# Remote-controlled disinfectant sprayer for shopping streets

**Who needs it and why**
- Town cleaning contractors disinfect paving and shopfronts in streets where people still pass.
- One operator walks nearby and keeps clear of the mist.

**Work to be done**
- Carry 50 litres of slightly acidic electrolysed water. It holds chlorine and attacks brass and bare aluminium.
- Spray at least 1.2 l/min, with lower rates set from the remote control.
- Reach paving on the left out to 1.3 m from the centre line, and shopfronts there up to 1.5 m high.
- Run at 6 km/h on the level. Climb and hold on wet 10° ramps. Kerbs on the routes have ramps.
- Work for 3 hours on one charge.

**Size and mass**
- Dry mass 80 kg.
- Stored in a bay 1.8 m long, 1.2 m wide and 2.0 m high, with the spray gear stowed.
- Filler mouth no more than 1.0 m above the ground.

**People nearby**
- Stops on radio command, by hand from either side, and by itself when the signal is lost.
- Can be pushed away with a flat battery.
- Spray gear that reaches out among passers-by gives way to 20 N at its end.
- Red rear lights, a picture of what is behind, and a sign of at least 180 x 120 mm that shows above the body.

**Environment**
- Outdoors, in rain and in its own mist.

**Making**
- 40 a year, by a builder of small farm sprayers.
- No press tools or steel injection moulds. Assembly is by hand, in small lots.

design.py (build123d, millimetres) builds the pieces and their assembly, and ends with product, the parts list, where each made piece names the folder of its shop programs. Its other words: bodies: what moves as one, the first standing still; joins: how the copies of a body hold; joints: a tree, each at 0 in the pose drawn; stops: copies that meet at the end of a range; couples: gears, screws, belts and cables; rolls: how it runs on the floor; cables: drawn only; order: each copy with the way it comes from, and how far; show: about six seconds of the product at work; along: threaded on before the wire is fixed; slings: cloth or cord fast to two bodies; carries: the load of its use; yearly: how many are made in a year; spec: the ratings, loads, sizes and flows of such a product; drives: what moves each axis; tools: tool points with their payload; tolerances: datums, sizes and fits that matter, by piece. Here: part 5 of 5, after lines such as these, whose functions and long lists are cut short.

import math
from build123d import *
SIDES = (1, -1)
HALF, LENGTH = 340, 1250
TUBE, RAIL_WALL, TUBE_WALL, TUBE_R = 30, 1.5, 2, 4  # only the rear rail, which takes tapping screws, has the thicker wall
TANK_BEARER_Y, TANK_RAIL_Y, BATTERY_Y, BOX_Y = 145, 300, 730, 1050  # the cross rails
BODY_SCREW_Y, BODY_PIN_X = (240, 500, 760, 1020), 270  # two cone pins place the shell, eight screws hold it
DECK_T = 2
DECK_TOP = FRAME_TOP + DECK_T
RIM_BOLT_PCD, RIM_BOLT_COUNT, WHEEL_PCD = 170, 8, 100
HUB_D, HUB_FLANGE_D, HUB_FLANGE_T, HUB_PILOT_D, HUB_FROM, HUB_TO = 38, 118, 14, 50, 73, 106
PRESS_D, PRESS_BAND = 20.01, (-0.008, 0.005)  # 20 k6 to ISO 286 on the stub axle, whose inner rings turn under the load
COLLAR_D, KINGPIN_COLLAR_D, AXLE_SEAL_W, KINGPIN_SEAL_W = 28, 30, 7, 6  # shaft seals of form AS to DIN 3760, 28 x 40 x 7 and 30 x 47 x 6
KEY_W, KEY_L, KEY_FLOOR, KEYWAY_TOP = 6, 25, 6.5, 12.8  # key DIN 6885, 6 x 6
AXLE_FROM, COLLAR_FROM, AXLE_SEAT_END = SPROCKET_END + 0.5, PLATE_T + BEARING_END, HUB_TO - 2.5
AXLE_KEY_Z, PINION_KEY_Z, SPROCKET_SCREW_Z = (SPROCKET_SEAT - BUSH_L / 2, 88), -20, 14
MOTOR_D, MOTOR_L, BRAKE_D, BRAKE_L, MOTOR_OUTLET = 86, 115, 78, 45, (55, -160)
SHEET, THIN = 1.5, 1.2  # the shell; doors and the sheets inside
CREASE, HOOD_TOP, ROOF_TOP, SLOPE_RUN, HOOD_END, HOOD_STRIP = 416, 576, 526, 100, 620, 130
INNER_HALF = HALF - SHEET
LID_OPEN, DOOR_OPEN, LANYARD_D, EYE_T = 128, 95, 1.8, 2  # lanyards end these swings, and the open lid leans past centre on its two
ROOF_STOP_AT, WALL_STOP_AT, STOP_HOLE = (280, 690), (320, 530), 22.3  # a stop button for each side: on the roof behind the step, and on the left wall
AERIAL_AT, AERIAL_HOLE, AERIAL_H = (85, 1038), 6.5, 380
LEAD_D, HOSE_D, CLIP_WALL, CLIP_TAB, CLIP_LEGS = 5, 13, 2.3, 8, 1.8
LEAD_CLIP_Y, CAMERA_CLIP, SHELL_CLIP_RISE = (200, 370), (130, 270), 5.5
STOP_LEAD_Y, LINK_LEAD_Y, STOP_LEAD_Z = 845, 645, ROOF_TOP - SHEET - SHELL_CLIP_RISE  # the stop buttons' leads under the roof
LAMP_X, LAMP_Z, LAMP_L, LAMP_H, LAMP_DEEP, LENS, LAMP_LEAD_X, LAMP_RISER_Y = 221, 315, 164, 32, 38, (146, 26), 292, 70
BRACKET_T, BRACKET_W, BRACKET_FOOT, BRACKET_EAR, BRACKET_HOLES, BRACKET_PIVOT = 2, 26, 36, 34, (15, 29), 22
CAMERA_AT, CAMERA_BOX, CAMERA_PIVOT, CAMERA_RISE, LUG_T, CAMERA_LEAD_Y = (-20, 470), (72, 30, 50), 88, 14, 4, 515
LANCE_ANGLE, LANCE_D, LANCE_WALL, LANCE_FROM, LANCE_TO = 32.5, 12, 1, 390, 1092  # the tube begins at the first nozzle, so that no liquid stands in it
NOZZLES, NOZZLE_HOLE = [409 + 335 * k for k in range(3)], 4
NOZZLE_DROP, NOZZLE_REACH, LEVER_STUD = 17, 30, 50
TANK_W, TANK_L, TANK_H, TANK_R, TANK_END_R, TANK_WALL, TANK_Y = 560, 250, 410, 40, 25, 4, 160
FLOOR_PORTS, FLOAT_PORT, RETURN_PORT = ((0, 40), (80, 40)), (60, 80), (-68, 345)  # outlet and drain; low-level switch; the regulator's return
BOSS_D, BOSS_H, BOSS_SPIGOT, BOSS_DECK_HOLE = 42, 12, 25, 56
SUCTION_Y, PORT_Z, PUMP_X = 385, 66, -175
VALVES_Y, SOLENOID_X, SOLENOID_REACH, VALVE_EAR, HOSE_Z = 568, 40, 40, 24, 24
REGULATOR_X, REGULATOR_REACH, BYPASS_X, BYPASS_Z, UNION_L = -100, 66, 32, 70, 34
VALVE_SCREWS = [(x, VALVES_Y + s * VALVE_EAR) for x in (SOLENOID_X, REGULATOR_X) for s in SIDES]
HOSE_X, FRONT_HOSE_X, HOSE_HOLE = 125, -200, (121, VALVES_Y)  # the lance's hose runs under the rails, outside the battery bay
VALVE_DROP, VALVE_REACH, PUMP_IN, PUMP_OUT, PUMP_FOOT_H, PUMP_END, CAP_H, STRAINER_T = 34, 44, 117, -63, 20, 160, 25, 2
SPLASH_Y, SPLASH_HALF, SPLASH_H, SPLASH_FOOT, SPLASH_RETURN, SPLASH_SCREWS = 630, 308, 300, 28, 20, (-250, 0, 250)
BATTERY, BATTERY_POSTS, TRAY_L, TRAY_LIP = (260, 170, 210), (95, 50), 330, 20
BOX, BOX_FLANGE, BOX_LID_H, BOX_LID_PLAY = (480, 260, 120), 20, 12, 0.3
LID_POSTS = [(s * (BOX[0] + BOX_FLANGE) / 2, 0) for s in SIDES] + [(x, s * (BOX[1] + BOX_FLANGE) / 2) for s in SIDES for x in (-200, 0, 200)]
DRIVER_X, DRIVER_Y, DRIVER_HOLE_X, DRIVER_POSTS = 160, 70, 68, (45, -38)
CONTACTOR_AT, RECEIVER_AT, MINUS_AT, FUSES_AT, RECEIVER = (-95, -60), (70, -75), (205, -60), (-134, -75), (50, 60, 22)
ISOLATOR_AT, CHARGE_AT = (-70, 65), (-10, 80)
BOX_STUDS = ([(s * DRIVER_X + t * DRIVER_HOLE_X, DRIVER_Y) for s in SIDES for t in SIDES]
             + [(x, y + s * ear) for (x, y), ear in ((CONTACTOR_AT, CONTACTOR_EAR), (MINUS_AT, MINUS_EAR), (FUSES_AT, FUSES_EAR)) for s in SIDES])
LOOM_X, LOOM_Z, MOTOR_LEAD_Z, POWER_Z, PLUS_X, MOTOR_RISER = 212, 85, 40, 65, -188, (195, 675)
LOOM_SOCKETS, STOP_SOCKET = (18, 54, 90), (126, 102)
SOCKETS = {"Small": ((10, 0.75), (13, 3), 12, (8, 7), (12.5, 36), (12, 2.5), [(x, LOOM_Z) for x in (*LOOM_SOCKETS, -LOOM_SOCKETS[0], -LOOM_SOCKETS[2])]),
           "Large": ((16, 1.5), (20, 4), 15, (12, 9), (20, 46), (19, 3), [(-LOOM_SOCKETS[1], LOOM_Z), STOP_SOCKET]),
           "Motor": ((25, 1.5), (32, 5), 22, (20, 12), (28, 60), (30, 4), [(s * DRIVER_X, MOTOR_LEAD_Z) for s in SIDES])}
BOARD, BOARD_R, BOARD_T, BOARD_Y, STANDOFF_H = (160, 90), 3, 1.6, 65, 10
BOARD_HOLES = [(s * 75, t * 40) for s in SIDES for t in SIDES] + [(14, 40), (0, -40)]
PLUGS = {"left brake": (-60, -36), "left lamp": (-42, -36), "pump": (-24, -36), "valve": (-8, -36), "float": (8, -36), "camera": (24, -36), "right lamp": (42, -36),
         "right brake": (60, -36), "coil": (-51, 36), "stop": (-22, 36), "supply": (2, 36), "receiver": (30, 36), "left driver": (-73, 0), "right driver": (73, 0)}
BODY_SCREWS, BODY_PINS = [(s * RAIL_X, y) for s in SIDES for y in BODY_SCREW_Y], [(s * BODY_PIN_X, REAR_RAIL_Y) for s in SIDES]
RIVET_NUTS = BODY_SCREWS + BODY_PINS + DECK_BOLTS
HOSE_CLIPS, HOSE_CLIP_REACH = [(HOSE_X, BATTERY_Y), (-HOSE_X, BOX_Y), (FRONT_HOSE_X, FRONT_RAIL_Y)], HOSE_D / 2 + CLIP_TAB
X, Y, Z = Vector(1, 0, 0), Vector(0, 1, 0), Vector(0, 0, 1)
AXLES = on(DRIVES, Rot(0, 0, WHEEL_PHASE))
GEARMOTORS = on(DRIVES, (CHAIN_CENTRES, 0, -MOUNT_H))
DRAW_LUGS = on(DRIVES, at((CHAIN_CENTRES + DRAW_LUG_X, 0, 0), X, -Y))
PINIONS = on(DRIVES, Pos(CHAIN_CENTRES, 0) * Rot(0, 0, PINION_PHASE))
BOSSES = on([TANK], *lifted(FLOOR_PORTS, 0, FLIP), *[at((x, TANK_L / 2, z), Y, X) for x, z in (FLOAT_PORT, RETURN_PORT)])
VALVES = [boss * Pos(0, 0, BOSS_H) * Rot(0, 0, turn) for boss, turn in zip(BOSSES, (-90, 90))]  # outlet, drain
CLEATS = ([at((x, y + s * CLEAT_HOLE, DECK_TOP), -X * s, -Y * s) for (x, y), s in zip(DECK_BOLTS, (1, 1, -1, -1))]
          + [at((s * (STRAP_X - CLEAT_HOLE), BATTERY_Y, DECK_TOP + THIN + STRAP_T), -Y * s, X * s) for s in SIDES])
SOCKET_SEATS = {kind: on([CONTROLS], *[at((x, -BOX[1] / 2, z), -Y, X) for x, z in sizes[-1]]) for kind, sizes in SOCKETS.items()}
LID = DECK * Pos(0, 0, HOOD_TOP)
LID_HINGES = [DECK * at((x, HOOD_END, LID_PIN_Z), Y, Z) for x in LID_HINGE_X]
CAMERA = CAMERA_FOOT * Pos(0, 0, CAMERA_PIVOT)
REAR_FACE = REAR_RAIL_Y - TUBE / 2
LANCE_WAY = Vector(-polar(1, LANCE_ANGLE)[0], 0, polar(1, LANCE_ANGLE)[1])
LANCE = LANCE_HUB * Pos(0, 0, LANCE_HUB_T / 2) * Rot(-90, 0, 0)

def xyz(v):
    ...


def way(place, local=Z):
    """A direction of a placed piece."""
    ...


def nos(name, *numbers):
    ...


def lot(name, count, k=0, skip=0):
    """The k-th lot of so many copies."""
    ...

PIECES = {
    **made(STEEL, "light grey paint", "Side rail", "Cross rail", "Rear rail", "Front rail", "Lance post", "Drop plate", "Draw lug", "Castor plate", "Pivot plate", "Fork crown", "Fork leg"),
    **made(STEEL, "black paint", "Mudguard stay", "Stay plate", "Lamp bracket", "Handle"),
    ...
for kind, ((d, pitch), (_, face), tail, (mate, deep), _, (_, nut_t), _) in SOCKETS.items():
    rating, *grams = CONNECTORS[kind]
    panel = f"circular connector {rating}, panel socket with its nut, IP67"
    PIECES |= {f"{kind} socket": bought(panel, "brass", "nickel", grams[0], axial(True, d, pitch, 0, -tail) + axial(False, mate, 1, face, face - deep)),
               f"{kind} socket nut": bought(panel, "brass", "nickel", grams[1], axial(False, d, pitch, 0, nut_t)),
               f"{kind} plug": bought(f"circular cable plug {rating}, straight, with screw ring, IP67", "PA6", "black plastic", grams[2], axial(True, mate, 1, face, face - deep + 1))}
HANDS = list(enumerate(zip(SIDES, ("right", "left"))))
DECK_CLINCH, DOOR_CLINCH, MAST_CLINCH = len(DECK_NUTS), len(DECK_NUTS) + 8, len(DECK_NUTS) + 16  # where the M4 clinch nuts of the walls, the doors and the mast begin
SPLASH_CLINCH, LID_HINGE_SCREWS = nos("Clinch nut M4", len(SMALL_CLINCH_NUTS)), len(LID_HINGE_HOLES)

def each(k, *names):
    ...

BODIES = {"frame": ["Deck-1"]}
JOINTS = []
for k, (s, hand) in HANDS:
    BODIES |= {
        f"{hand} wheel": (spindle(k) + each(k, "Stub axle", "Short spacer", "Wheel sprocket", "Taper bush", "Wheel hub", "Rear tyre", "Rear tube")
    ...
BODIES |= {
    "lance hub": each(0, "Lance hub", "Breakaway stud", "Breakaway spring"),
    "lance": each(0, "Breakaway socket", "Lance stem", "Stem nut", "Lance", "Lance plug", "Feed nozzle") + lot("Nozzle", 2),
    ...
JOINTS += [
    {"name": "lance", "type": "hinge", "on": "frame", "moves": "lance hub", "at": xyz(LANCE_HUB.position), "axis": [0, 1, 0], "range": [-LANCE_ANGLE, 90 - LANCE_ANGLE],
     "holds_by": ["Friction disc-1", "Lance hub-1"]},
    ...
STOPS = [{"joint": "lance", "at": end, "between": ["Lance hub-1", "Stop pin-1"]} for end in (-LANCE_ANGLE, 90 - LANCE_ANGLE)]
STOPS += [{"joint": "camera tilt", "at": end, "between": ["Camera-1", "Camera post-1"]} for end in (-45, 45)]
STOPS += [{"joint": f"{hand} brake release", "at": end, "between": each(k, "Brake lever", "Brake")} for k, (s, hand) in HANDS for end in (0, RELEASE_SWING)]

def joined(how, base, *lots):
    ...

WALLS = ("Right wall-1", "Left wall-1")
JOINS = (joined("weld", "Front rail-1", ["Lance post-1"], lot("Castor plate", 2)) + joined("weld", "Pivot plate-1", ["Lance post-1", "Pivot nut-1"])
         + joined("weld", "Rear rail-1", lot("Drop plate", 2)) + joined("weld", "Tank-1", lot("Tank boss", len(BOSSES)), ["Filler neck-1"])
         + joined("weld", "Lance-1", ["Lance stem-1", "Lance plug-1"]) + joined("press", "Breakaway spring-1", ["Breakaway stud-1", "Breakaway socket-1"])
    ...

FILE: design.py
for k, wall in enumerate(WALLS):
    JOINS += (joined("weld", f"Side rail-{k + 1}", lot("Cross rail", 4), ["Rear rail-1", "Front rail-1"], each(k, "Drop plate", "Castor plate"))
              + joined("weld", f"Mudguard stay-{k + 1}", nos("Stay plate", k + 1, k + 3)) + joined("weld", f"Fork crown-{k + 1}", lot("Fork leg", 2, k)) + joined("weld", wall, ["Hood-1", "Roof-1"])
              + joined("press", f"Side rail-{k + 1}", lot("Rivet nut", 4, k)) + joined("press", wall, lot("Clinch nut M4", 4, k, DECK_CLINCH), nos("Lanyard stud", k + 3, k + 5))
              + joined("press", f"Door-{k + 1}", lot("Clinch nut M4", 4, k, DOOR_CLINCH), each(k + 6, "Lanyard stud"))
              + joined("glue", f"Door-{k + 1}", lot("Door rib", 2, k), lot("Panel rib", 2, k + 1), each(k, "Door seal"))
              + joined("glue", f"Lamp housing-{k + 1}", each(k, "Lamp lens")) + joined("weld", f"Drop plate-{k + 1}", each(k, "Draw lug"))
              + joined("press", f"Bearing housing-{k + 1}", each(k, "Axle seal")) + joined("press", f"Bearing housing-{k + 3}", each(k, "Kingpin seal"))
              + joined("press", f"Stub axle-{k + 1}", lot("Bearing inner ring", 2, k))  # oiled, and pressed in with a sleeve under the inboard inner ring
              + joined("glue", f"Bearing housing-{k + 3}", each(k + 1, "Friction disc"))
              + joined("linked", f"Lid lanyard-{k + 1}", nos("Lanyard stud", k + 1, k + 3)) + joined("linked", f"Door lanyard-{k + 1}", nos("Lanyard stud", k + 5, k + 7)))


# Order of assembly

def put(copies, side=None, travel=None):
    return {"put": [copies] if isinstance(copies, str) else copies, **({"from": xyz(side), "travel": travel} if travel else {})}


def led(copies, *moves, **more):
    """A way in of several moves, which count from the place outward."""
    return {"put": copies, "path": [xyz(move) for move in moves], **more}


def group(name, side, travel, *steps):
    return [{"group": name, "steps": list(steps)}, put("@" + name, side, travel)]


def bearing_unit(k, out):
    rings = lambda n: each(2 * k + n, "Bearing outer ring", "Bearing inner ring")
    return [put(each(k, "Bearing housing")), put(rings(1), -out, 70), put(each(k, "Long spacer", "Outer spacer"), -out, 55), put(rings(0), -out, 30), put(each(k, "Circlip"), -out, 12)]


def rear_drive(k, out):
    radial, behind = way(AXLES[k], X), way(PINIONS[k], X)
    return [
        *group(f"axle {k + 1}", out, 50, *bearing_unit(k, out), put(each(k, "Axle seal"), out, 12), put(each(k, "Stub axle"), out, 115), put(each(k, "Short spacer"), -out, 50),
               put(lot("Key", 2, k), radial, 12)),
        put(lot("Housing screw", 4, k), out, 75), put(each(k, "Wheel sprocket", "Taper bush"), -out, 35), put(each(k, "End cap"), -out, 10), put(each(k, "End screw"), -out, 20),
        *group(f"gear motor {k + 1}", -Z, 130, put(each(k, "Gearbox", "Gearbox shaft", "Motor", "Brake", "Brake lever")), put(each(k + 6, "Short spacer"), out, 50),
               put(each(k + 4, "Key"), behind, 12), put(each(k, "Motor mount"), out, 55), put(lot("Gearbox screw", 4, k), out, 65), put(each(k, "Pinion"), out, 45),
               put(each(k, "Sprocket screw"), behind, 40)),
        put(lot("Mount washer", 4, k), out, 10), put(lot("Mount screw", 4, k), out, 25), {"put": each(k, "Chain"), "in_place": "wound"},
        put(each(k, "Draw screw"), way(DRAW_LUGS[k]), 40),
        put(each(k, "Chain guard"), -out, 58), put(lot("Guard screw", 2, k), -out, 65),
        put(each(k, "Wheel hub"), out, 70), put(each(k, "Axle washer"), out, 30), put(each(k, "Axle nut"), out, 30),
        *group(f"wheel {k + 1}", out, 90, put(each(k, "Rear tyre", "Rear tube")), put(each(2 * k, "Rim half"), out, 60), put(each(2 * k + 1, "Rim half"), -out, 60),
               put(lot("Rim bolt", RIM_BOLT_COUNT, k), out, 70), put(lot("Rim nut", RIM_BOLT_COUNT, k), -out, 60)),
        put(lot("Wheel bolt", 4, k), out, 70),
        *group(f"mudguard {k + 1}", Z, 170, put(each(k, "Mudguard stay")), put(each(k, "Stay plate"), -out, 10), put(each(k + 2, "Stay plate"), -Z, 10), put(each(k, "Mudguard"), -Z, 20),
               put(lot("Mudguard screw", 2, k), Z, 25), put(lot("Mudguard washer", 2, k), -Z, 20), put(lot("Mudguard nut", 2, k), -Z, 20)),
        put(lot("Stay screw", 2, k), -out, 25), put(lot("Stay nut", 2, k), out, 12)]


def castor(k, out):
    return [
        *group(f"swivel {k + 1}", Z, 20, *bearing_unit(k + 2, Z), put(each(k, "Kingpin seal"), -Z, 12), put(each(k + 1, "Friction disc"), Z, 10)),
        put(lot("Housing screw", 4, k + 2), Z, 80), put(each(k, "Kingpin"), -Z, 135), put(each(k, "Shaft circlip"), Z, 40),
        *group(f"fork {k + 1}", -Z, 40, put(each(k, "Fork crown")), *[put(each(2 * k + n, "Fork leg"), X * s, 10) for n, s in enumerate(SIDES)]),
        put(each(k + 2, "Axle washer"), -Z, 32), put(each(k + 2, "Axle nut"), -Z, 32),
        put(each(k, "Damper washer"), Z, 30), put(each(k, "Damper spring"), Z, 30), put(each(k + 2, "End cap"), Z, 12), put(each(k + 2, "End screw"), Z, 20),
        *group(f"castor wheel {k + 1}", -Z, 170, put(each(k, "Castor rim", "Castor bearings", "Castor tyre", "Castor tube")), put(each(k, "Castor pin"), out, 110),
               put(each(2 * k + 2, "Short spacer"), out, 20), put(each(2 * k + 3, "Short spacer"), -out, 20)),
        put(each(2 * k, "Castor screw"), out, 25), put(each(2 * k + 1, "Castor screw"), -out, 25)]


def lid_stay(k, out):
    return [put(each(k, "Lid lanyard"), -out, 10), led(each(k + 2, "Lanyard nut"), -out * 12, (0, 230, -110), out * 100), led(each(k, "Lanyard nut"), -out * 70, (0, 230, -120), out * 150)]


def hung_door(k, out):
    # The cam is screwed on the lock's plug from behind, and the door is hung and tied while it is open; here plug and cam are one, and the door is shut
    return [
        {"group": f"door {k + 1}", "steps": [
            put(each(k, "Door")), put(lot("Clinch nut M4", 4, k, DOOR_CLINCH), -out, 10), put(lot("Door rib", 2, k) + each(k, "Door seal"), -out, 10),
            put(lot("Panel rib", 2, k + 1), -out, 25), put(each(k + 6, "Lanyard stud"), out, 15), put(each(k, "Lock barrel"), out, 25), put(each(k, "Lock nut"), -out, 25),
            put(each(k, "Lock plug"), -out, 30), put(lot("Hinge fixed leaf", 2, k) + lot("Hinge moving leaf", 2, k), out, 10), put(lot("Hinge screw", 4, k), out, 12)]},
        led([f"@door {k + 1}"], Y * 10, out * 40),
        put(lot("Hinge packer", 2, k), Y, 30), put(lot("Packer screw", 4, k), out, 18), put(each(k, "Door lanyard"), -out, 10), put(nos("Lanyard nut", k + 5, k + 7), -out, 10)]


def lamp_unit(k):
    return [*group(f"lamp {k + 1}", -Y, 20, put(each(k, "Lamp housing", "Lamp lens")),
                   *[put(each(2 * k + n, name), X * s, 15) for n, s in enumerate(SIDES) for name in ("Lamp bracket", "Lamp screw")]),
            put(lot("Bracket screw", 4, k), -Y, 50)]


def connectors(part):
    return [copy for kind, seats in SOCKET_SEATS.items() for copy in lot(f"{kind} {part}", len(seats))]


ORDER = [
    put("Rear rail-1"), put(lot("Side rail", 2), Z, 40), put(lot("Cross rail", 4) + ["Front rail-1"], Z, 40), put(lot("Castor plate", 2), Z, 10),
    put("Drop plate-1", X, 10), put("Drop plate-2", -X, 10), put(lot("Draw lug", 2), -Z, 40), put("Lance post-1", Y, 10), put("Pivot plate-1", Y, 10), put("Pivot nut-1", -Y, 25),
    *[put(each(k, "Tube plug"), side, 20) for k, side in enumerate((X, -X, Z, -Z))], put("Stop pin-1", Y, 15), put("Friction disc-1", Y, 35),
    put(lot("Rivet nut", len(RIVET_NUTS)), Z, 20), put(lot("Hose clip", len(HOSE_CLIPS)), -Z, 10), put(lot("Hose clip screw", len(HOSE_CLIPS)), -Z, 25),
    put(lot("Lamp lead grommet", 2, 1), Y, 10), put(lot("Lamp lead grommet", 2, 2), -Y, 10),
    *group("deck", Z, 20, put("Deck-1"), put(lot("Clinch nut M4", DECK_CLINCH), -Z, 10),
           put(["Large grommet-1", "Hose grommet-1"] + lot("Motor lead grommet", 2) + lot("Lamp lead grommet", 2), Z, 10)),
    put(lot("Body pin", 2), Z, 20), *[step for k, s in enumerate(SIDES) for step in castor(k, X * s)],
    *group("splash wall", Z, 10, put("Splash wall-1"), put(SPLASH_CLINCH, Y, 10), put(lot("Loom grommet", 2) + ["Lead clip-5"], -Y, 10), put("Line clip screw-5", -Y, 10)),
    put(lot("Wall screw", 3) + lot("Lead clip", 4), Z, 15), put(lot("Line clip screw", 4), Z, 15),
    *group("tank", Z, 30, put("Tank-1"), put(lot("Tank boss", 2), -Z, 10), put(lot("Tank boss", 2, 1), Y, 10), put(["Float switch-1", "Return union-1"], Y, 90), put("Filler neck-1", Z, 10),
           put("Fill strainer-1", Z, 90), put("Tank cap-1", Z, 30)),
    put("Battery tray-1", Z, 10), put("Battery-1", Z, 30), *group("battery strap", Z, 230, put("Battery strap-1"), put(lot("Strap pad", 2), -Z, 230)),
    put(lot("Strap cleat", len(CLEATS)), Z, 420), *[put(each(k, "Tank strap", "Strap ratchet") + lot("Strap anchor", 2, k), Z, 420) for k in range(2)],
    put(lot("Strap bolt", len(CLEATS)), Z, 30), put(["Fuse-1", "Terminal boot-1"], Z, 25),
    *group("control box", Z, 10, put("Control box-1"), put(lot("Stud", len(BOX_STUDS)) + lot("Standoff", len(BOARD_HOLES)) + lot("Lid standoff", len(LID_POSTS)), -Z, 20),
           put(lot("Cable gland", 2) + connectors("socket"), -Y, 25), put(lot("Gland nut", 2) + connectors("socket nut"), Y, 25), put("Cable gland-3", Y, 15), put("Gland nut-3", -Y, 15),
           put(lot("Motor driver", 2) + ["Contactor-1", "Fuse block-1", "Receiver-1", "Minus post-1", "Controller board-1"], Z, 130),
           put(lot("Stud nut", len(BOX_STUDS)) + lot("Board screw", len(BOARD_HOLES)), Z, 130),
           put("Isolator-1", X, 28), put("Isolator nut-1", -X, 28), put("Isolator key-1", -X, 15), put("Charge socket-1", -X, 18), put("Charge socket nut-1", X, 20)),
    put(lot("Body washer", 2, 0, len(BODY_SCREWS)), Z, 10), put(lot("Deck bolt", 2), Z, 25),
    *group("box lid", Z, 30, put("Control box lid-1"), put("Box gasket-1", -Z, 30)), put(lot("Box screw", len(LID_POSTS)), Z, 15),
    *[put(each(k, "Valve body", "Valve plug"), -Z, 20) for k in range(2)],
    put(["Pump motor-1", "Pump head-1", "Pump strainer-1"] + lot("Pump foot", 4), Z, 20), put(lot("Washer M4", 4), Z, 10), put(lot("Pump screw", 4), Z, 30),
    put(["Solenoid valve-1", "Regulator-1"], Z, 10), put(lot("Valve screw", len(VALVE_SCREWS)), Z, 20),
    *[step for k, s in enumerate(SIDES) for step in rear_drive(k, X * s)],
    *[{"group": f"wall {k + 1}", "steps": [put(WALLS[k]), put(lot("Clinch nut M4", 4, k, DECK_CLINCH), -X * s, 10), put(nos("Lanyard stud", k + 3, k + 5), X * s, 15)]}
      for k, s in enumerate(SIDES)],
    {"group": "roof", "steps": [put("Roof-1"), put(lot("Clinch nut M5", LID_HINGE_SCREWS, 1) + lot("Clinch nut M4", 2, 0, MAST_CLINCH), -Y, 10)]},
    *group("shell", Z, 560, put("Hood-1"), put("@wall 1", X, 40), put("@wall 2", -X, 40), put("@roof", Y, 640),
           put(lot("Window plate", 2) + lot("Vent plate", 2), -Y, 10), put(lot("Vent filter", 2), Y, 200),
           put(["Lid seal-1", "Aerial-1"], Z, 15), put(["Aerial nut-1"] + lot("Shell clip", 4), -Z, 15), put("Shell clip-5", X, 10),
           *[step for k, out in enumerate((Z, -X)) for step in (put(each(k, "Stop button body", "Stop button head"), out, 20), put(each(k, "Stop button nut"), -out, 20),
                                                                put(each(k, "Stop button contacts"), -out, 10))]),
    *[led(lot(name, len(BODY_SCREW_Y), k), Z * 100, X * s * 60) for name in ("Body washer", "Body screw") for k, s in enumerate(SIDES)],
    led(connectors("plug"), -Y * 28, Z * 250, X * 560), led(["Aerial plug-1"], -Z * 150, X * 300),
    *group("lid", Z, 40, put("Lid-1"), put(lot("Clinch nut M5", LID_HINGE_SCREWS) + ["Hinge flap-1"], -Y, 10), put(lot("Panel rib", 2) + ["Camera shoe-2"], -Z, 10),
           *[put(each(k, "Lanyard stud", "Skirt seal"), X * s, 15) for k, s in enumerate(SIDES)],
           put(["Handle-1", "Camera shoe-1", "Camera lead grommet-1"], Z, 10), put("Camera foot-1", Z, 10), put(lot("Handle screw", 2) + ["Camera foot screw-1"], -Z, 22),
           put("Camera post-1", Z, 30), put(["Camera-1", "Camera lens-1"], Z, 25), put(lot("Thumb screw", 2), -X, 15),
           put(lot("Torque hinge fixed leaf", len(LID_HINGES)) + lot("Torque hinge moving leaf", len(LID_HINGES)), Y, 10), put(lot("Lid hinge screw", LID_HINGE_SCREWS), Y, 12)),
    put(lot("Lid hinge screw", LID_HINGE_SCREWS, 1), Y, 12),
    *[step for k, s in enumerate(SIDES) for step in lid_stay(k, X * s) + hung_door(k, X * s) + lamp_unit(k)],
    *group("mast", Y, 20, put("Mast-1"), put(lot("P-clip", 2), -Z, 200), put("Sign-1", Y, 10), put(lot("Sign screw", 2), -Y, 25), put(lot("Sign nut", 2), Y, 15)),
    put(lot("Washer M4", 2, 2), Y, 10), put(lot("Clip screw", 2), Y, 15),
    # Each nozzle's clamp opens in two halves, and seals on its hole with an O-ring; here it is one piece and slides on
    *group("lance", Y, 35, put("Lance-1"), put("Lance stem-1", -LANCE_WAY, 10), put("Lance plug-1", LANCE_WAY, 10), put(["Feed nozzle-1"] + lot("Nozzle", 2), LANCE_WAY, 720),
           put("Stem nut-1", -LANCE_WAY, 30), put(each(0, "Breakaway stud", "Breakaway spring", "Breakaway socket"), -LANCE_WAY, 20), put("Lance hub-1", -LANCE_WAY, 20)),
    put("Lever washer-1", Y, 10), *[put(disc, Y, 10) for disc in lot("Disc spring", 2)], put(["Lever stud-1", "Lever-1"], Y, 55)]


# Cables and hoses; their heights count from the deck

def cable(d, finish, *corners):
    """A run on the frame, with bends of a little over three diameters."""
    points = [Vector(p) + Z * DECK_TOP for p in corners]
    ways = [(b - a).normalized() for a, b in zip(points, points[1:])]
    through = [(points[0], ways[0])]
    for corner, before, after in zip(points[1:], ways, ways[1:]):
        cut = 3.2 * d * math.tan(math.radians(before.get_angle(after)) / 2)
        through += [(corner - before * cut, before), (corner + after * cut, after)]
    return {"d": d, "finish": finish, "through": [["frame", xyz(p), xyz(w)] for p, w in through + [(points[-1], ways[-1])]]}


def plug(name, height):
    """Down from this height into a socket of the controller board."""
    x, y = PLUGS[name]
    return [(x, BOX_Y + BOARD_Y + y, z) for z in (height, STANDOFF_H + BOARD_T)]


def ends(kind):
    """The y at which a lead leaves its plug, and the y at which its socket's wires begin."""
    (_, face), tail, _, (_, length) = SOCKETS[kind][1:5]
    return BOX_Y - BOX[1] / 2 - face - length, BOX_Y - BOX[1] / 2 + tail


def loom(s, k, kind="Small"):
    """Strand k of a side's loom: through the splash wall and past the battery to its plug."""
    x, z, across, socket = s * (LOOM_X + 6 * (k - 1)), LOOM_Z + (5 if k == 1 else -3), BATTERY_Y + 98 + 10 * k, s * LOOM_SOCKETS[k]
    return [(x, SPLASH_Y - 25, z), (x, across, z), (socket, across, LOOM_Z), (socket, ends(kind)[0], LOOM_Z)]


def pigtail(s, k, name, kind="Small"):
    """From that strand's socket to the board."""
    x = s * LOOM_SOCKETS[k]
    return cable(4, BLACK, (x, ends(kind)[1], LOOM_Z), (x, BOX_Y - 60, LOOM_Z), (PLUGS[name][0], BOX_Y - 10, LOOM_Z), *plug(name, LOOM_Z))


def boxed(*corners):
    return [(x, BOX_Y + y, z) for x, y, z in corners]


def motor_leads(k, s, hand):
    """The hybrid lead to its plug; from the socket, phases and Hall sensors go to the driver, and the brake's two cores to the board."""
    start, bend = ((GEARMOTORS[k] * Pos(x, 0, MOTOR_OUTLET[1])).position - Z * DECK_TOP for x in (MOTOR_OUTLET[0], 135))
    x, y, z, (outside, inside), brake = s * MOTOR_RISER[0], MOTOR_RISER[1], MOTOR_LEAD_Z, ends("Motor"), f"{hand} brake"
    return [cable(12, BLACK, start, bend, (x, y - 75, bend.Z), (x, y, bend.Z), (x, y, z), (s * DRIVER_X, y + 125, z), (s * DRIVER_X, outside, z)),
            cable(12, BLACK, (s * DRIVER_X, inside, z), *boxed((s * DRIVER_X, DRIVER_Y - 50, z))),
            cable(3, BLACK, (s * (DRIVER_X - 9), inside, z), *boxed((s * (DRIVER_X - 9), 5, z), (PLUGS[brake][0], 5, z)), *plug(brake, z))]


def lamp_lead(s):
    x, z = s * LAMP_LEAD_X, LAMP_Z - DECK_TOP
    return cable(LEAD_D, BLACK, (x, REAR_FACE - BRACKET_PIVOT + LAMP_DEEP / 2, z), (x, LAMP_RISER_Y, z), (x, LAMP_RISER_Y, 30), (x, 120, 30), (x, 170, LEAD_RISE), (x, 400, LEAD_RISE),
                 (x, 470, 100), *loom(s, 2))


RED, BLACK, HOSE = "red plastic", "black rubber", "#cfd2b8 plastic"
POST_Y, POST_Z, RECEIVER_TOP = BATTERY_Y + BATTERY_POSTS[1], THIN + BATTERY[2] + 15, THIN + RECEIVER[2]
LEAD_RISE, UNDER_RAILS = LEAD_D / 2 + CLIP_WALL, -DECK_T - TUBE - HOSE_D / 2 - CLIP_WALL  # in their clips
STOP_X, STOP_Y, STOP_TERMINALS, WALL_LEAD_X = *ROOF_STOP_AT, 33, SHELL_CLIP_RISE - INNER_HALF
# Beyond its last clip the lance's hose hangs in a loop, which the lance takes up as it is raised or folds back
LANCE_HOSE = cable(HOSE_D, HOSE, (SOLENOID_X + SOLENOID_REACH, VALVES_Y, HOSE_Z), (HOSE_X, VALVES_Y, HOSE_Z), (HOSE_X, VALVES_Y, -64), (HOSE_X, 650, -64),
                   *[(x, y + run, UNDER_RAILS) for (x, y), runs in zip(HOSE_CLIPS, ((-30, 60), (-60, 50), (-58, 97))) for run in runs], (-430, 1335, UNDER_RAILS), (-520, 1335, 130))
LANCE_HOSE["through"].append(["lance", xyz((LANCE * Pos(NOZZLES[0] - NOZZLE_REACH, 0, -NOZZLE_DROP)).position), xyz(LANCE_WAY)])
# The camera's lead hangs in a loop, which the opening lid takes up
CAMERA_LEAD = cable(LEAD_D, BLACK, (CAMERA_AT[0], CAMERA_LEAD_Y, 230), (CAMERA_AT[0], CAMERA_LEAD_Y, 190), (60, SPLASH_Y - LEAD_RISE, 190), (60, SPLASH_Y - LEAD_RISE, CAMERA_CLIP[1]),
                    (LOOM_X, SPLASH_Y - LEAD_RISE, CAMERA_CLIP[1]), (LOOM_X, 565, 200), (LOOM_X, 565, LOOM_Z + 5), *loom(1, 1)[1:])
CAMERA_LEAD["through"][:0] = [["camera", xyz((CAMERA * Pos(0, CAMERA_BOX[1] / 2, CAMERA_RISE + 15)).position), [0, 1, 0]],
                              *[["lid", xyz((LID * Pos(CAMERA_AT[0], CAMERA_LEAD_Y, z)).position), [0, 0, -1]] for z in (60, -10)]]

# 25.6 V, 84 A, 125 A peak: battery (100 A, 200 A for 10 s), 125 A fuse, isolator, contactor (16 mm2), then each 40 A driver (6 mm2, silicone); all return by the minus post.
#   One hybrid lead (3 x 4 mm2, 2 x 0.75, 5 x 0.25) joins each motor and its Hall sensors to its driver, and its brake to the controller board.
#   The charge socket (10 A, 2.5 mm2) lies between fuse and isolator, behind a 15 A fuse of its own.
# 25.6 V, 4 A: ahead of the contactor and behind the second 15 A fuse, the battery itself feeds the controller board and its 7.5 A fuse. The board switches
#   pump (1.7 A, 8 A as it starts), valve (0.25 A; pulsed for less than the nozzles' 1.5 l/min), both lamps (0.25 A each), both brakes (0.45 A each)
#   and the contactor's coil (0.17 A), and reads the float switch.
# 12 V, 0.3 A: a converter on the board feeds the camera.
# 5 V, 0.1 A: another, behind a diode and 470 uF that bridge 0.2 s, feeds the microcontroller and the receiver; the drivers take speed and direction from it.
# Stop: two loops run through an NC contact of each button and through the receiver's stop relay, which opens on command or when the signal is lost.
#   One feeds the contactor's coil and the drivers' ENABLE, the other the brakes, pump and valve; the microcontroller can override neither.
#   The first also charges the drivers through 22 ohms. The board closes the contactor once they are charged, and takes a bus that stays high for a welded contact.
#   A microswitch in each brake opens the 5 V of that motor's Hall sensors while its hand release is latched, so the motor can't drive without its brake
# Every lead from outside but the battery's two ends in a plug, so that shell, motors and lamps come off with the control box shut.
#   A lead in the wrong socket finds an open pin: on M8, lamps and valve (24 V 6 W each) take pins 1 and 4, the camera 1 and 3, the float switch 3 and 4;
#   on M12, the stop loops take 1 to 2 and 3 to 4, the pump 1 and 3. On the board, each kind of lead has a plug that no other kind fits.
CABLES = [
    cable(8.5, RED, (-BATTERY_POSTS[0] - 12, POST_Y, POST_Z), (PLUS_X, POST_Y, POST_Z), (PLUS_X, POST_Y, POWER_Z), *boxed((PLUS_X, ISOLATOR_AT[0] - 15, POWER_Z))),
    cable(8.5, RED, *boxed((-182.8, -60, POWER_Z), (-112, -60, POWER_Z))),
    cable(8.5, BLACK, (BATTERY_POSTS[0] + 6.5, POST_Y, POST_Z), (180, POST_Y, POST_Z), (180, POST_Y, POWER_Z), (180, POST_Y + 40, POWER_Z),
          *boxed((MINUS_AT[0], -175, POWER_Z), (MINUS_AT[0], -66.5, POWER_Z))),
    cable(5, RED, *boxed((-83, -55, 59.5), (-83, 32, 59.5), (-110, 32, 59.5))), cable(5, RED, *boxed((-78, -60, 59.5), (115, -60, 59.5), (115, 27, 59.5))),
    cable(5, BLACK, *boxed((205, -53.5, 53), (205, 27, 53))), cable(5, BLACK, *boxed((198.5, -60, 53), (170, -60, 53), (170, -15, 53), (-205, -15, 53), (-205, 27, 53))),
    cable(3, RED, *boxed((-112, -60, 57), (FUSES_AT[0], -60, 57), (FUSES_AT[0], -60, 31.2))),
    cable(3, RED, *boxed((FUSES_AT[0] + 13, -92, 18), (-55, -92, 18), (-55, -40, 18), (-33, 0, 47), (-33, 60, 47), (0, 80, 47), (0, 101, 47), (0, 101, STANDOFF_H + BOARD_T))),
    cable(3, BLACK, *boxed((205, -66.5, 33), (205, -85, 33), (178, -85, 18), (120, -85, 18), (120, -35, 18), (51, -5, 18), (51, 10, 47), (51, 60, 47), (4, 80, 47), (4, 101, 47),
                           (4, 101, STANDOFF_H + BOARD_T))),
    cable(3, RED, *boxed((-192, -80, 60), (-192, -80, 20), (FUSES_AT[0] - 13, -80, 20))), cable(3, RED, *boxed((FUSES_AT[0], -85, 31.2), (FUSES_AT[0], -85, 77), (FUSES_AT[0], -8, 77), (225, -8, 77))),
    cable(3, BLACK, *boxed((225, -13, 83), (205, -13, 83), (205, -60, 83), (205, -60, 72.2))),
    *[lead for k, (s, hand) in HANDS for lead in motor_leads(k, s, hand)], *[lamp_lead(s) for s in SIDES], *[pigtail(s, 2, f"{hand} lamp") for k, (s, hand) in HANDS],
    *[cable(4, BLACK, *boxed((s * (DRIVER_X - 60), BOARD_Y, 42)), *plug(f"{hand} driver", 42)) for k, (s, hand) in HANDS],
    cable(4, BLACK, *boxed((-95, -38, 32), (-95, -8, 32), (PLUGS["coil"][0], 12, 32)), *plug("coil", 32)),
    cable(4, BLACK, *boxed((55, -45, 10), (55, -30, 10), (16, 5, 40), (16, 55, 40), (30, 75, 40)), *plug("receiver", 40)),
    cable(LEAD_D, BLACK, *boxed((72, -75, RECEIVER_TOP), (72, -75, 102), (45, 80, 102), (45, 100, LOOM_Z), (45, 175, LOOM_Z), (45, 175, 470)), (*AERIAL_AT, 470), (*AERIAL_AT, ROOF_TOP - 26)),
    # The stop loops: board, receiver, socket; plug, the button on the roof, the one on the left wall
    cable(LEAD_D, BLACK, *boxed((60, -75, RECEIVER_TOP), (60, -75, 70), (33, -10, 70), (33, 40, 70), (PLUGS["stop"][0], 65, 70)), *plug("stop", 70)),
    cable(LEAD_D, BLACK, (STOP_SOCKET[0], ends("Large")[1], STOP_SOCKET[1]), *boxed((STOP_SOCKET[0], -90, STOP_SOCKET[1]), (STOP_SOCKET[0], -90, 50), (82, -90, 50), (82, -90, RECEIVER_TOP))),
    cable(LEAD_D, BLACK, (STOP_SOCKET[0], ends("Large")[0], STOP_SOCKET[1]), (STOP_SOCKET[0], STOP_LEAD_Y, STOP_SOCKET[1]), (STOP_SOCKET[0], STOP_LEAD_Y, STOP_LEAD_Z),
          (STOP_X + 5, STOP_LEAD_Y, STOP_LEAD_Z), (STOP_X + 5, STOP_Y + 45, ROOF_TOP - STOP_TERMINALS), (STOP_X + 5, STOP_Y + 19, ROOF_TOP - STOP_TERMINALS)),
    cable(LEAD_D, BLACK, (STOP_X - 5, STOP_Y - 19, ROOF_TOP - STOP_TERMINALS), (STOP_X - 5, LINK_LEAD_Y, ROOF_TOP - STOP_TERMINALS), (STOP_X - 65, LINK_LEAD_Y, STOP_LEAD_Z),
          (WALL_LEAD_X, LINK_LEAD_Y, STOP_LEAD_Z), (WALL_LEAD_X, 410, STOP_LEAD_Z), *[(STOP_TERMINALS - HALF, WALL_STOP_AT[0] + y, WALL_STOP_AT[1] - 5) for y in (45, 19)]),
    cable(6, BLACK, (PUMP_X - 22, SUCTION_Y + PUMP_END - 6, PORT_Z + 10), (PUMP_X - 22, 560, PORT_Z + 10), *loom(-1, 1, "Large")), pigtail(-1, 1, "pump", "Large"),
    cable(LEAD_D, BLACK, (SOLENOID_X - 17, VALVES_Y + 6, 60), (0, VALVES_Y + 6, 60), (-40, SPLASH_Y - 25, LOOM_Z - 3), *loom(-1, 0)), pigtail(-1, 0, "valve"),
    cable(LEAD_D, BLACK, (FLOAT_PORT[0], TANK_Y + TANK_L / 2 + BOSS_H + 18, FLOAT_PORT[1]), (FLOAT_PORT[0], 400, FLOAT_PORT[1]), (LOOM_X - 6, 500, LOOM_Z - 3), *loom(1, 0)[1:]),
    pigtail(1, 0, "float"), CAMERA_LEAD, pigtail(1, 1, "camera"),

    # Hoses: tank to strainer, pump to regulator, regulator back to the tank and on to the solenoid valve, solenoid valve to lance
    cable(17, HOSE, (0, TANK_Y + FLOOR_PORTS[0][1] + VALVE_REACH, -BOSS_H - VALVE_DROP), (0, SUCTION_Y, -BOSS_H - VALVE_DROP), (0, SUCTION_Y, PORT_Z), (PUMP_X + PUMP_IN, SUCTION_Y, PORT_Z)),
    cable(HOSE_D, HOSE, (PUMP_X + PUMP_OUT, SUCTION_Y, PORT_Z), (-280, SUCTION_Y, PORT_Z), (-280, 445, PORT_Z), (-280, 505, HOSE_Z), (-280, VALVES_Y, HOSE_Z),
          (REGULATOR_X - REGULATOR_REACH, VALVES_Y, HOSE_Z)),
    cable(HOSE_D, HOSE, (REGULATOR_X + BYPASS_X, VALVES_Y, BYPASS_Z), (REGULATOR_X + BYPASS_X, VALVES_Y, RETURN_PORT[1]),
          (RETURN_PORT[0], TANK_Y + TANK_L / 2 + BOSS_H + UNION_L, RETURN_PORT[1])),
    cable(HOSE_D, HOSE, (REGULATOR_X + REGULATOR_REACH, VALVES_Y, HOSE_Z), (SOLENOID_X - SOLENOID_REACH, VALVES_Y, HOSE_Z)),
    LANCE_HOSE]

FLOWS = [
    *[{"of": "water", "bar": 0.04, "in": xyz((VALVES[k] * Pos(0, 0, 2 - BOSS_H)).position), "out": xyz((VALVES[k] * Pos(VALVE_REACH - 2, 0, VALVE_DROP)).position),
       "open": {name: turn}, "shut": {name: 90 - turn}, "bore": 10} for k, (name, turn) in enumerate((("outlet valve", 0), ("drain valve", 90)))],
    {"of": "water", "bar": 0.04, "in": xyz((BOSSES[3] * Pos(0, 0, BOSS_H + UNION_L - 2)).position), "out": xyz((BOSSES[3] * Pos(0, 0, 2)).position), "bore": 6},  # the regulator's return
    {"of": "water", "bar": 4, "in": xyz((LANCE * Pos(NOZZLES[0] - NOZZLE_REACH + 2, 0, -NOZZLE_DROP)).position), "out": xyz((LANCE * Pos(NOZZLES[-1], 0, -38)).position), "bore": 3}]

product = {
    "name": "Disinfectant spraying vehicle", "yearly": 40,
    "pieces": PIECES, "bodies": BODIES, "joins": JOINS, "joints": JOINTS, "stops": STOPS, "order": ORDER, "cables": CABLES,
    "slings": [[cord, "frame", "lid"] for cord in lot("Lid lanyard", 2)] + [[f"Door lanyard-{k + 1}", "frame", f"{hand} door"] for k, (s, hand) in HANDS],
    "couples": [{"follows": f"{hand} pinion", "drive": f"{hand} wheel", "between": each(k, "Pinion", "Wheel sprocket"), "belt": f"Chain-{k + 1}"} for k, (s, hand) in HANDS],
    # 500 W at 3000 rpm through 25:1 and 21:14, less losses: 50 N m at 80 rpm, which is 6 km/h
    "drives": [{"joint": f"{hand} wheel", "by": each(k, "Gearbox", "Gearbox shaft"), "rated": 50, "peak": 100, "speed": 480, "brake": True} for k, (s, hand) in HANDS],
    "rolls": {"along": [0, 1, 0], "wheels": [[f"{hand} {wheel}", f"{cover}-{k + 1}"] for wheel, cover in (("wheel", "Rear tyre"), ("castor wheel", "Castor tyre")) for k, (s, hand) in HANDS]},
    "tools": [{"on": "Tank-1", "at": [0, TANK_Y, DECK_TOP + TANK_H / 2], "payload_kg": 50}],
    "carries": [{"on": ["Tank-1"], "newtons": 490}],
    "tolerances": {"Stub axle": {"datums": [[(PRESS_D + COLLAR_D) / 4, 0, HUB_FROM], [PRESS_D / 2, 0, COLLAR_FROM / 2], [KEY_FLOOR, 0, AXLE_KEY_Z[1]]],
                                 "features": [{"at": [PRESS_D / 2, 0, COLLAR_FROM / 2], "size": list(PRESS_BAND)}]}},
    "show": [{"move": {"lance": -LANCE_ANGLE, "camera tilt": 20, "right castor": 180, "left castor": 180}, "seconds": 1.2}, {"light": True, "seconds": 0.3},
             {"move": {"roll": 900, "lance": 25}, "seconds": 2.2}, {"move": {"roll": 1300, "lance": 0, "camera tilt": 0}, "seconds": 1.2}, {"move": {"lid": LID_OPEN}, "seconds": 1.1}],
    "spec": {"grams": 80000, "volts": 25.6, "loads": [{"joint": f"{hand} wheel", "newton_metres": 100} for k, (s, hand) in HANDS], "flows": FLOWS},
}
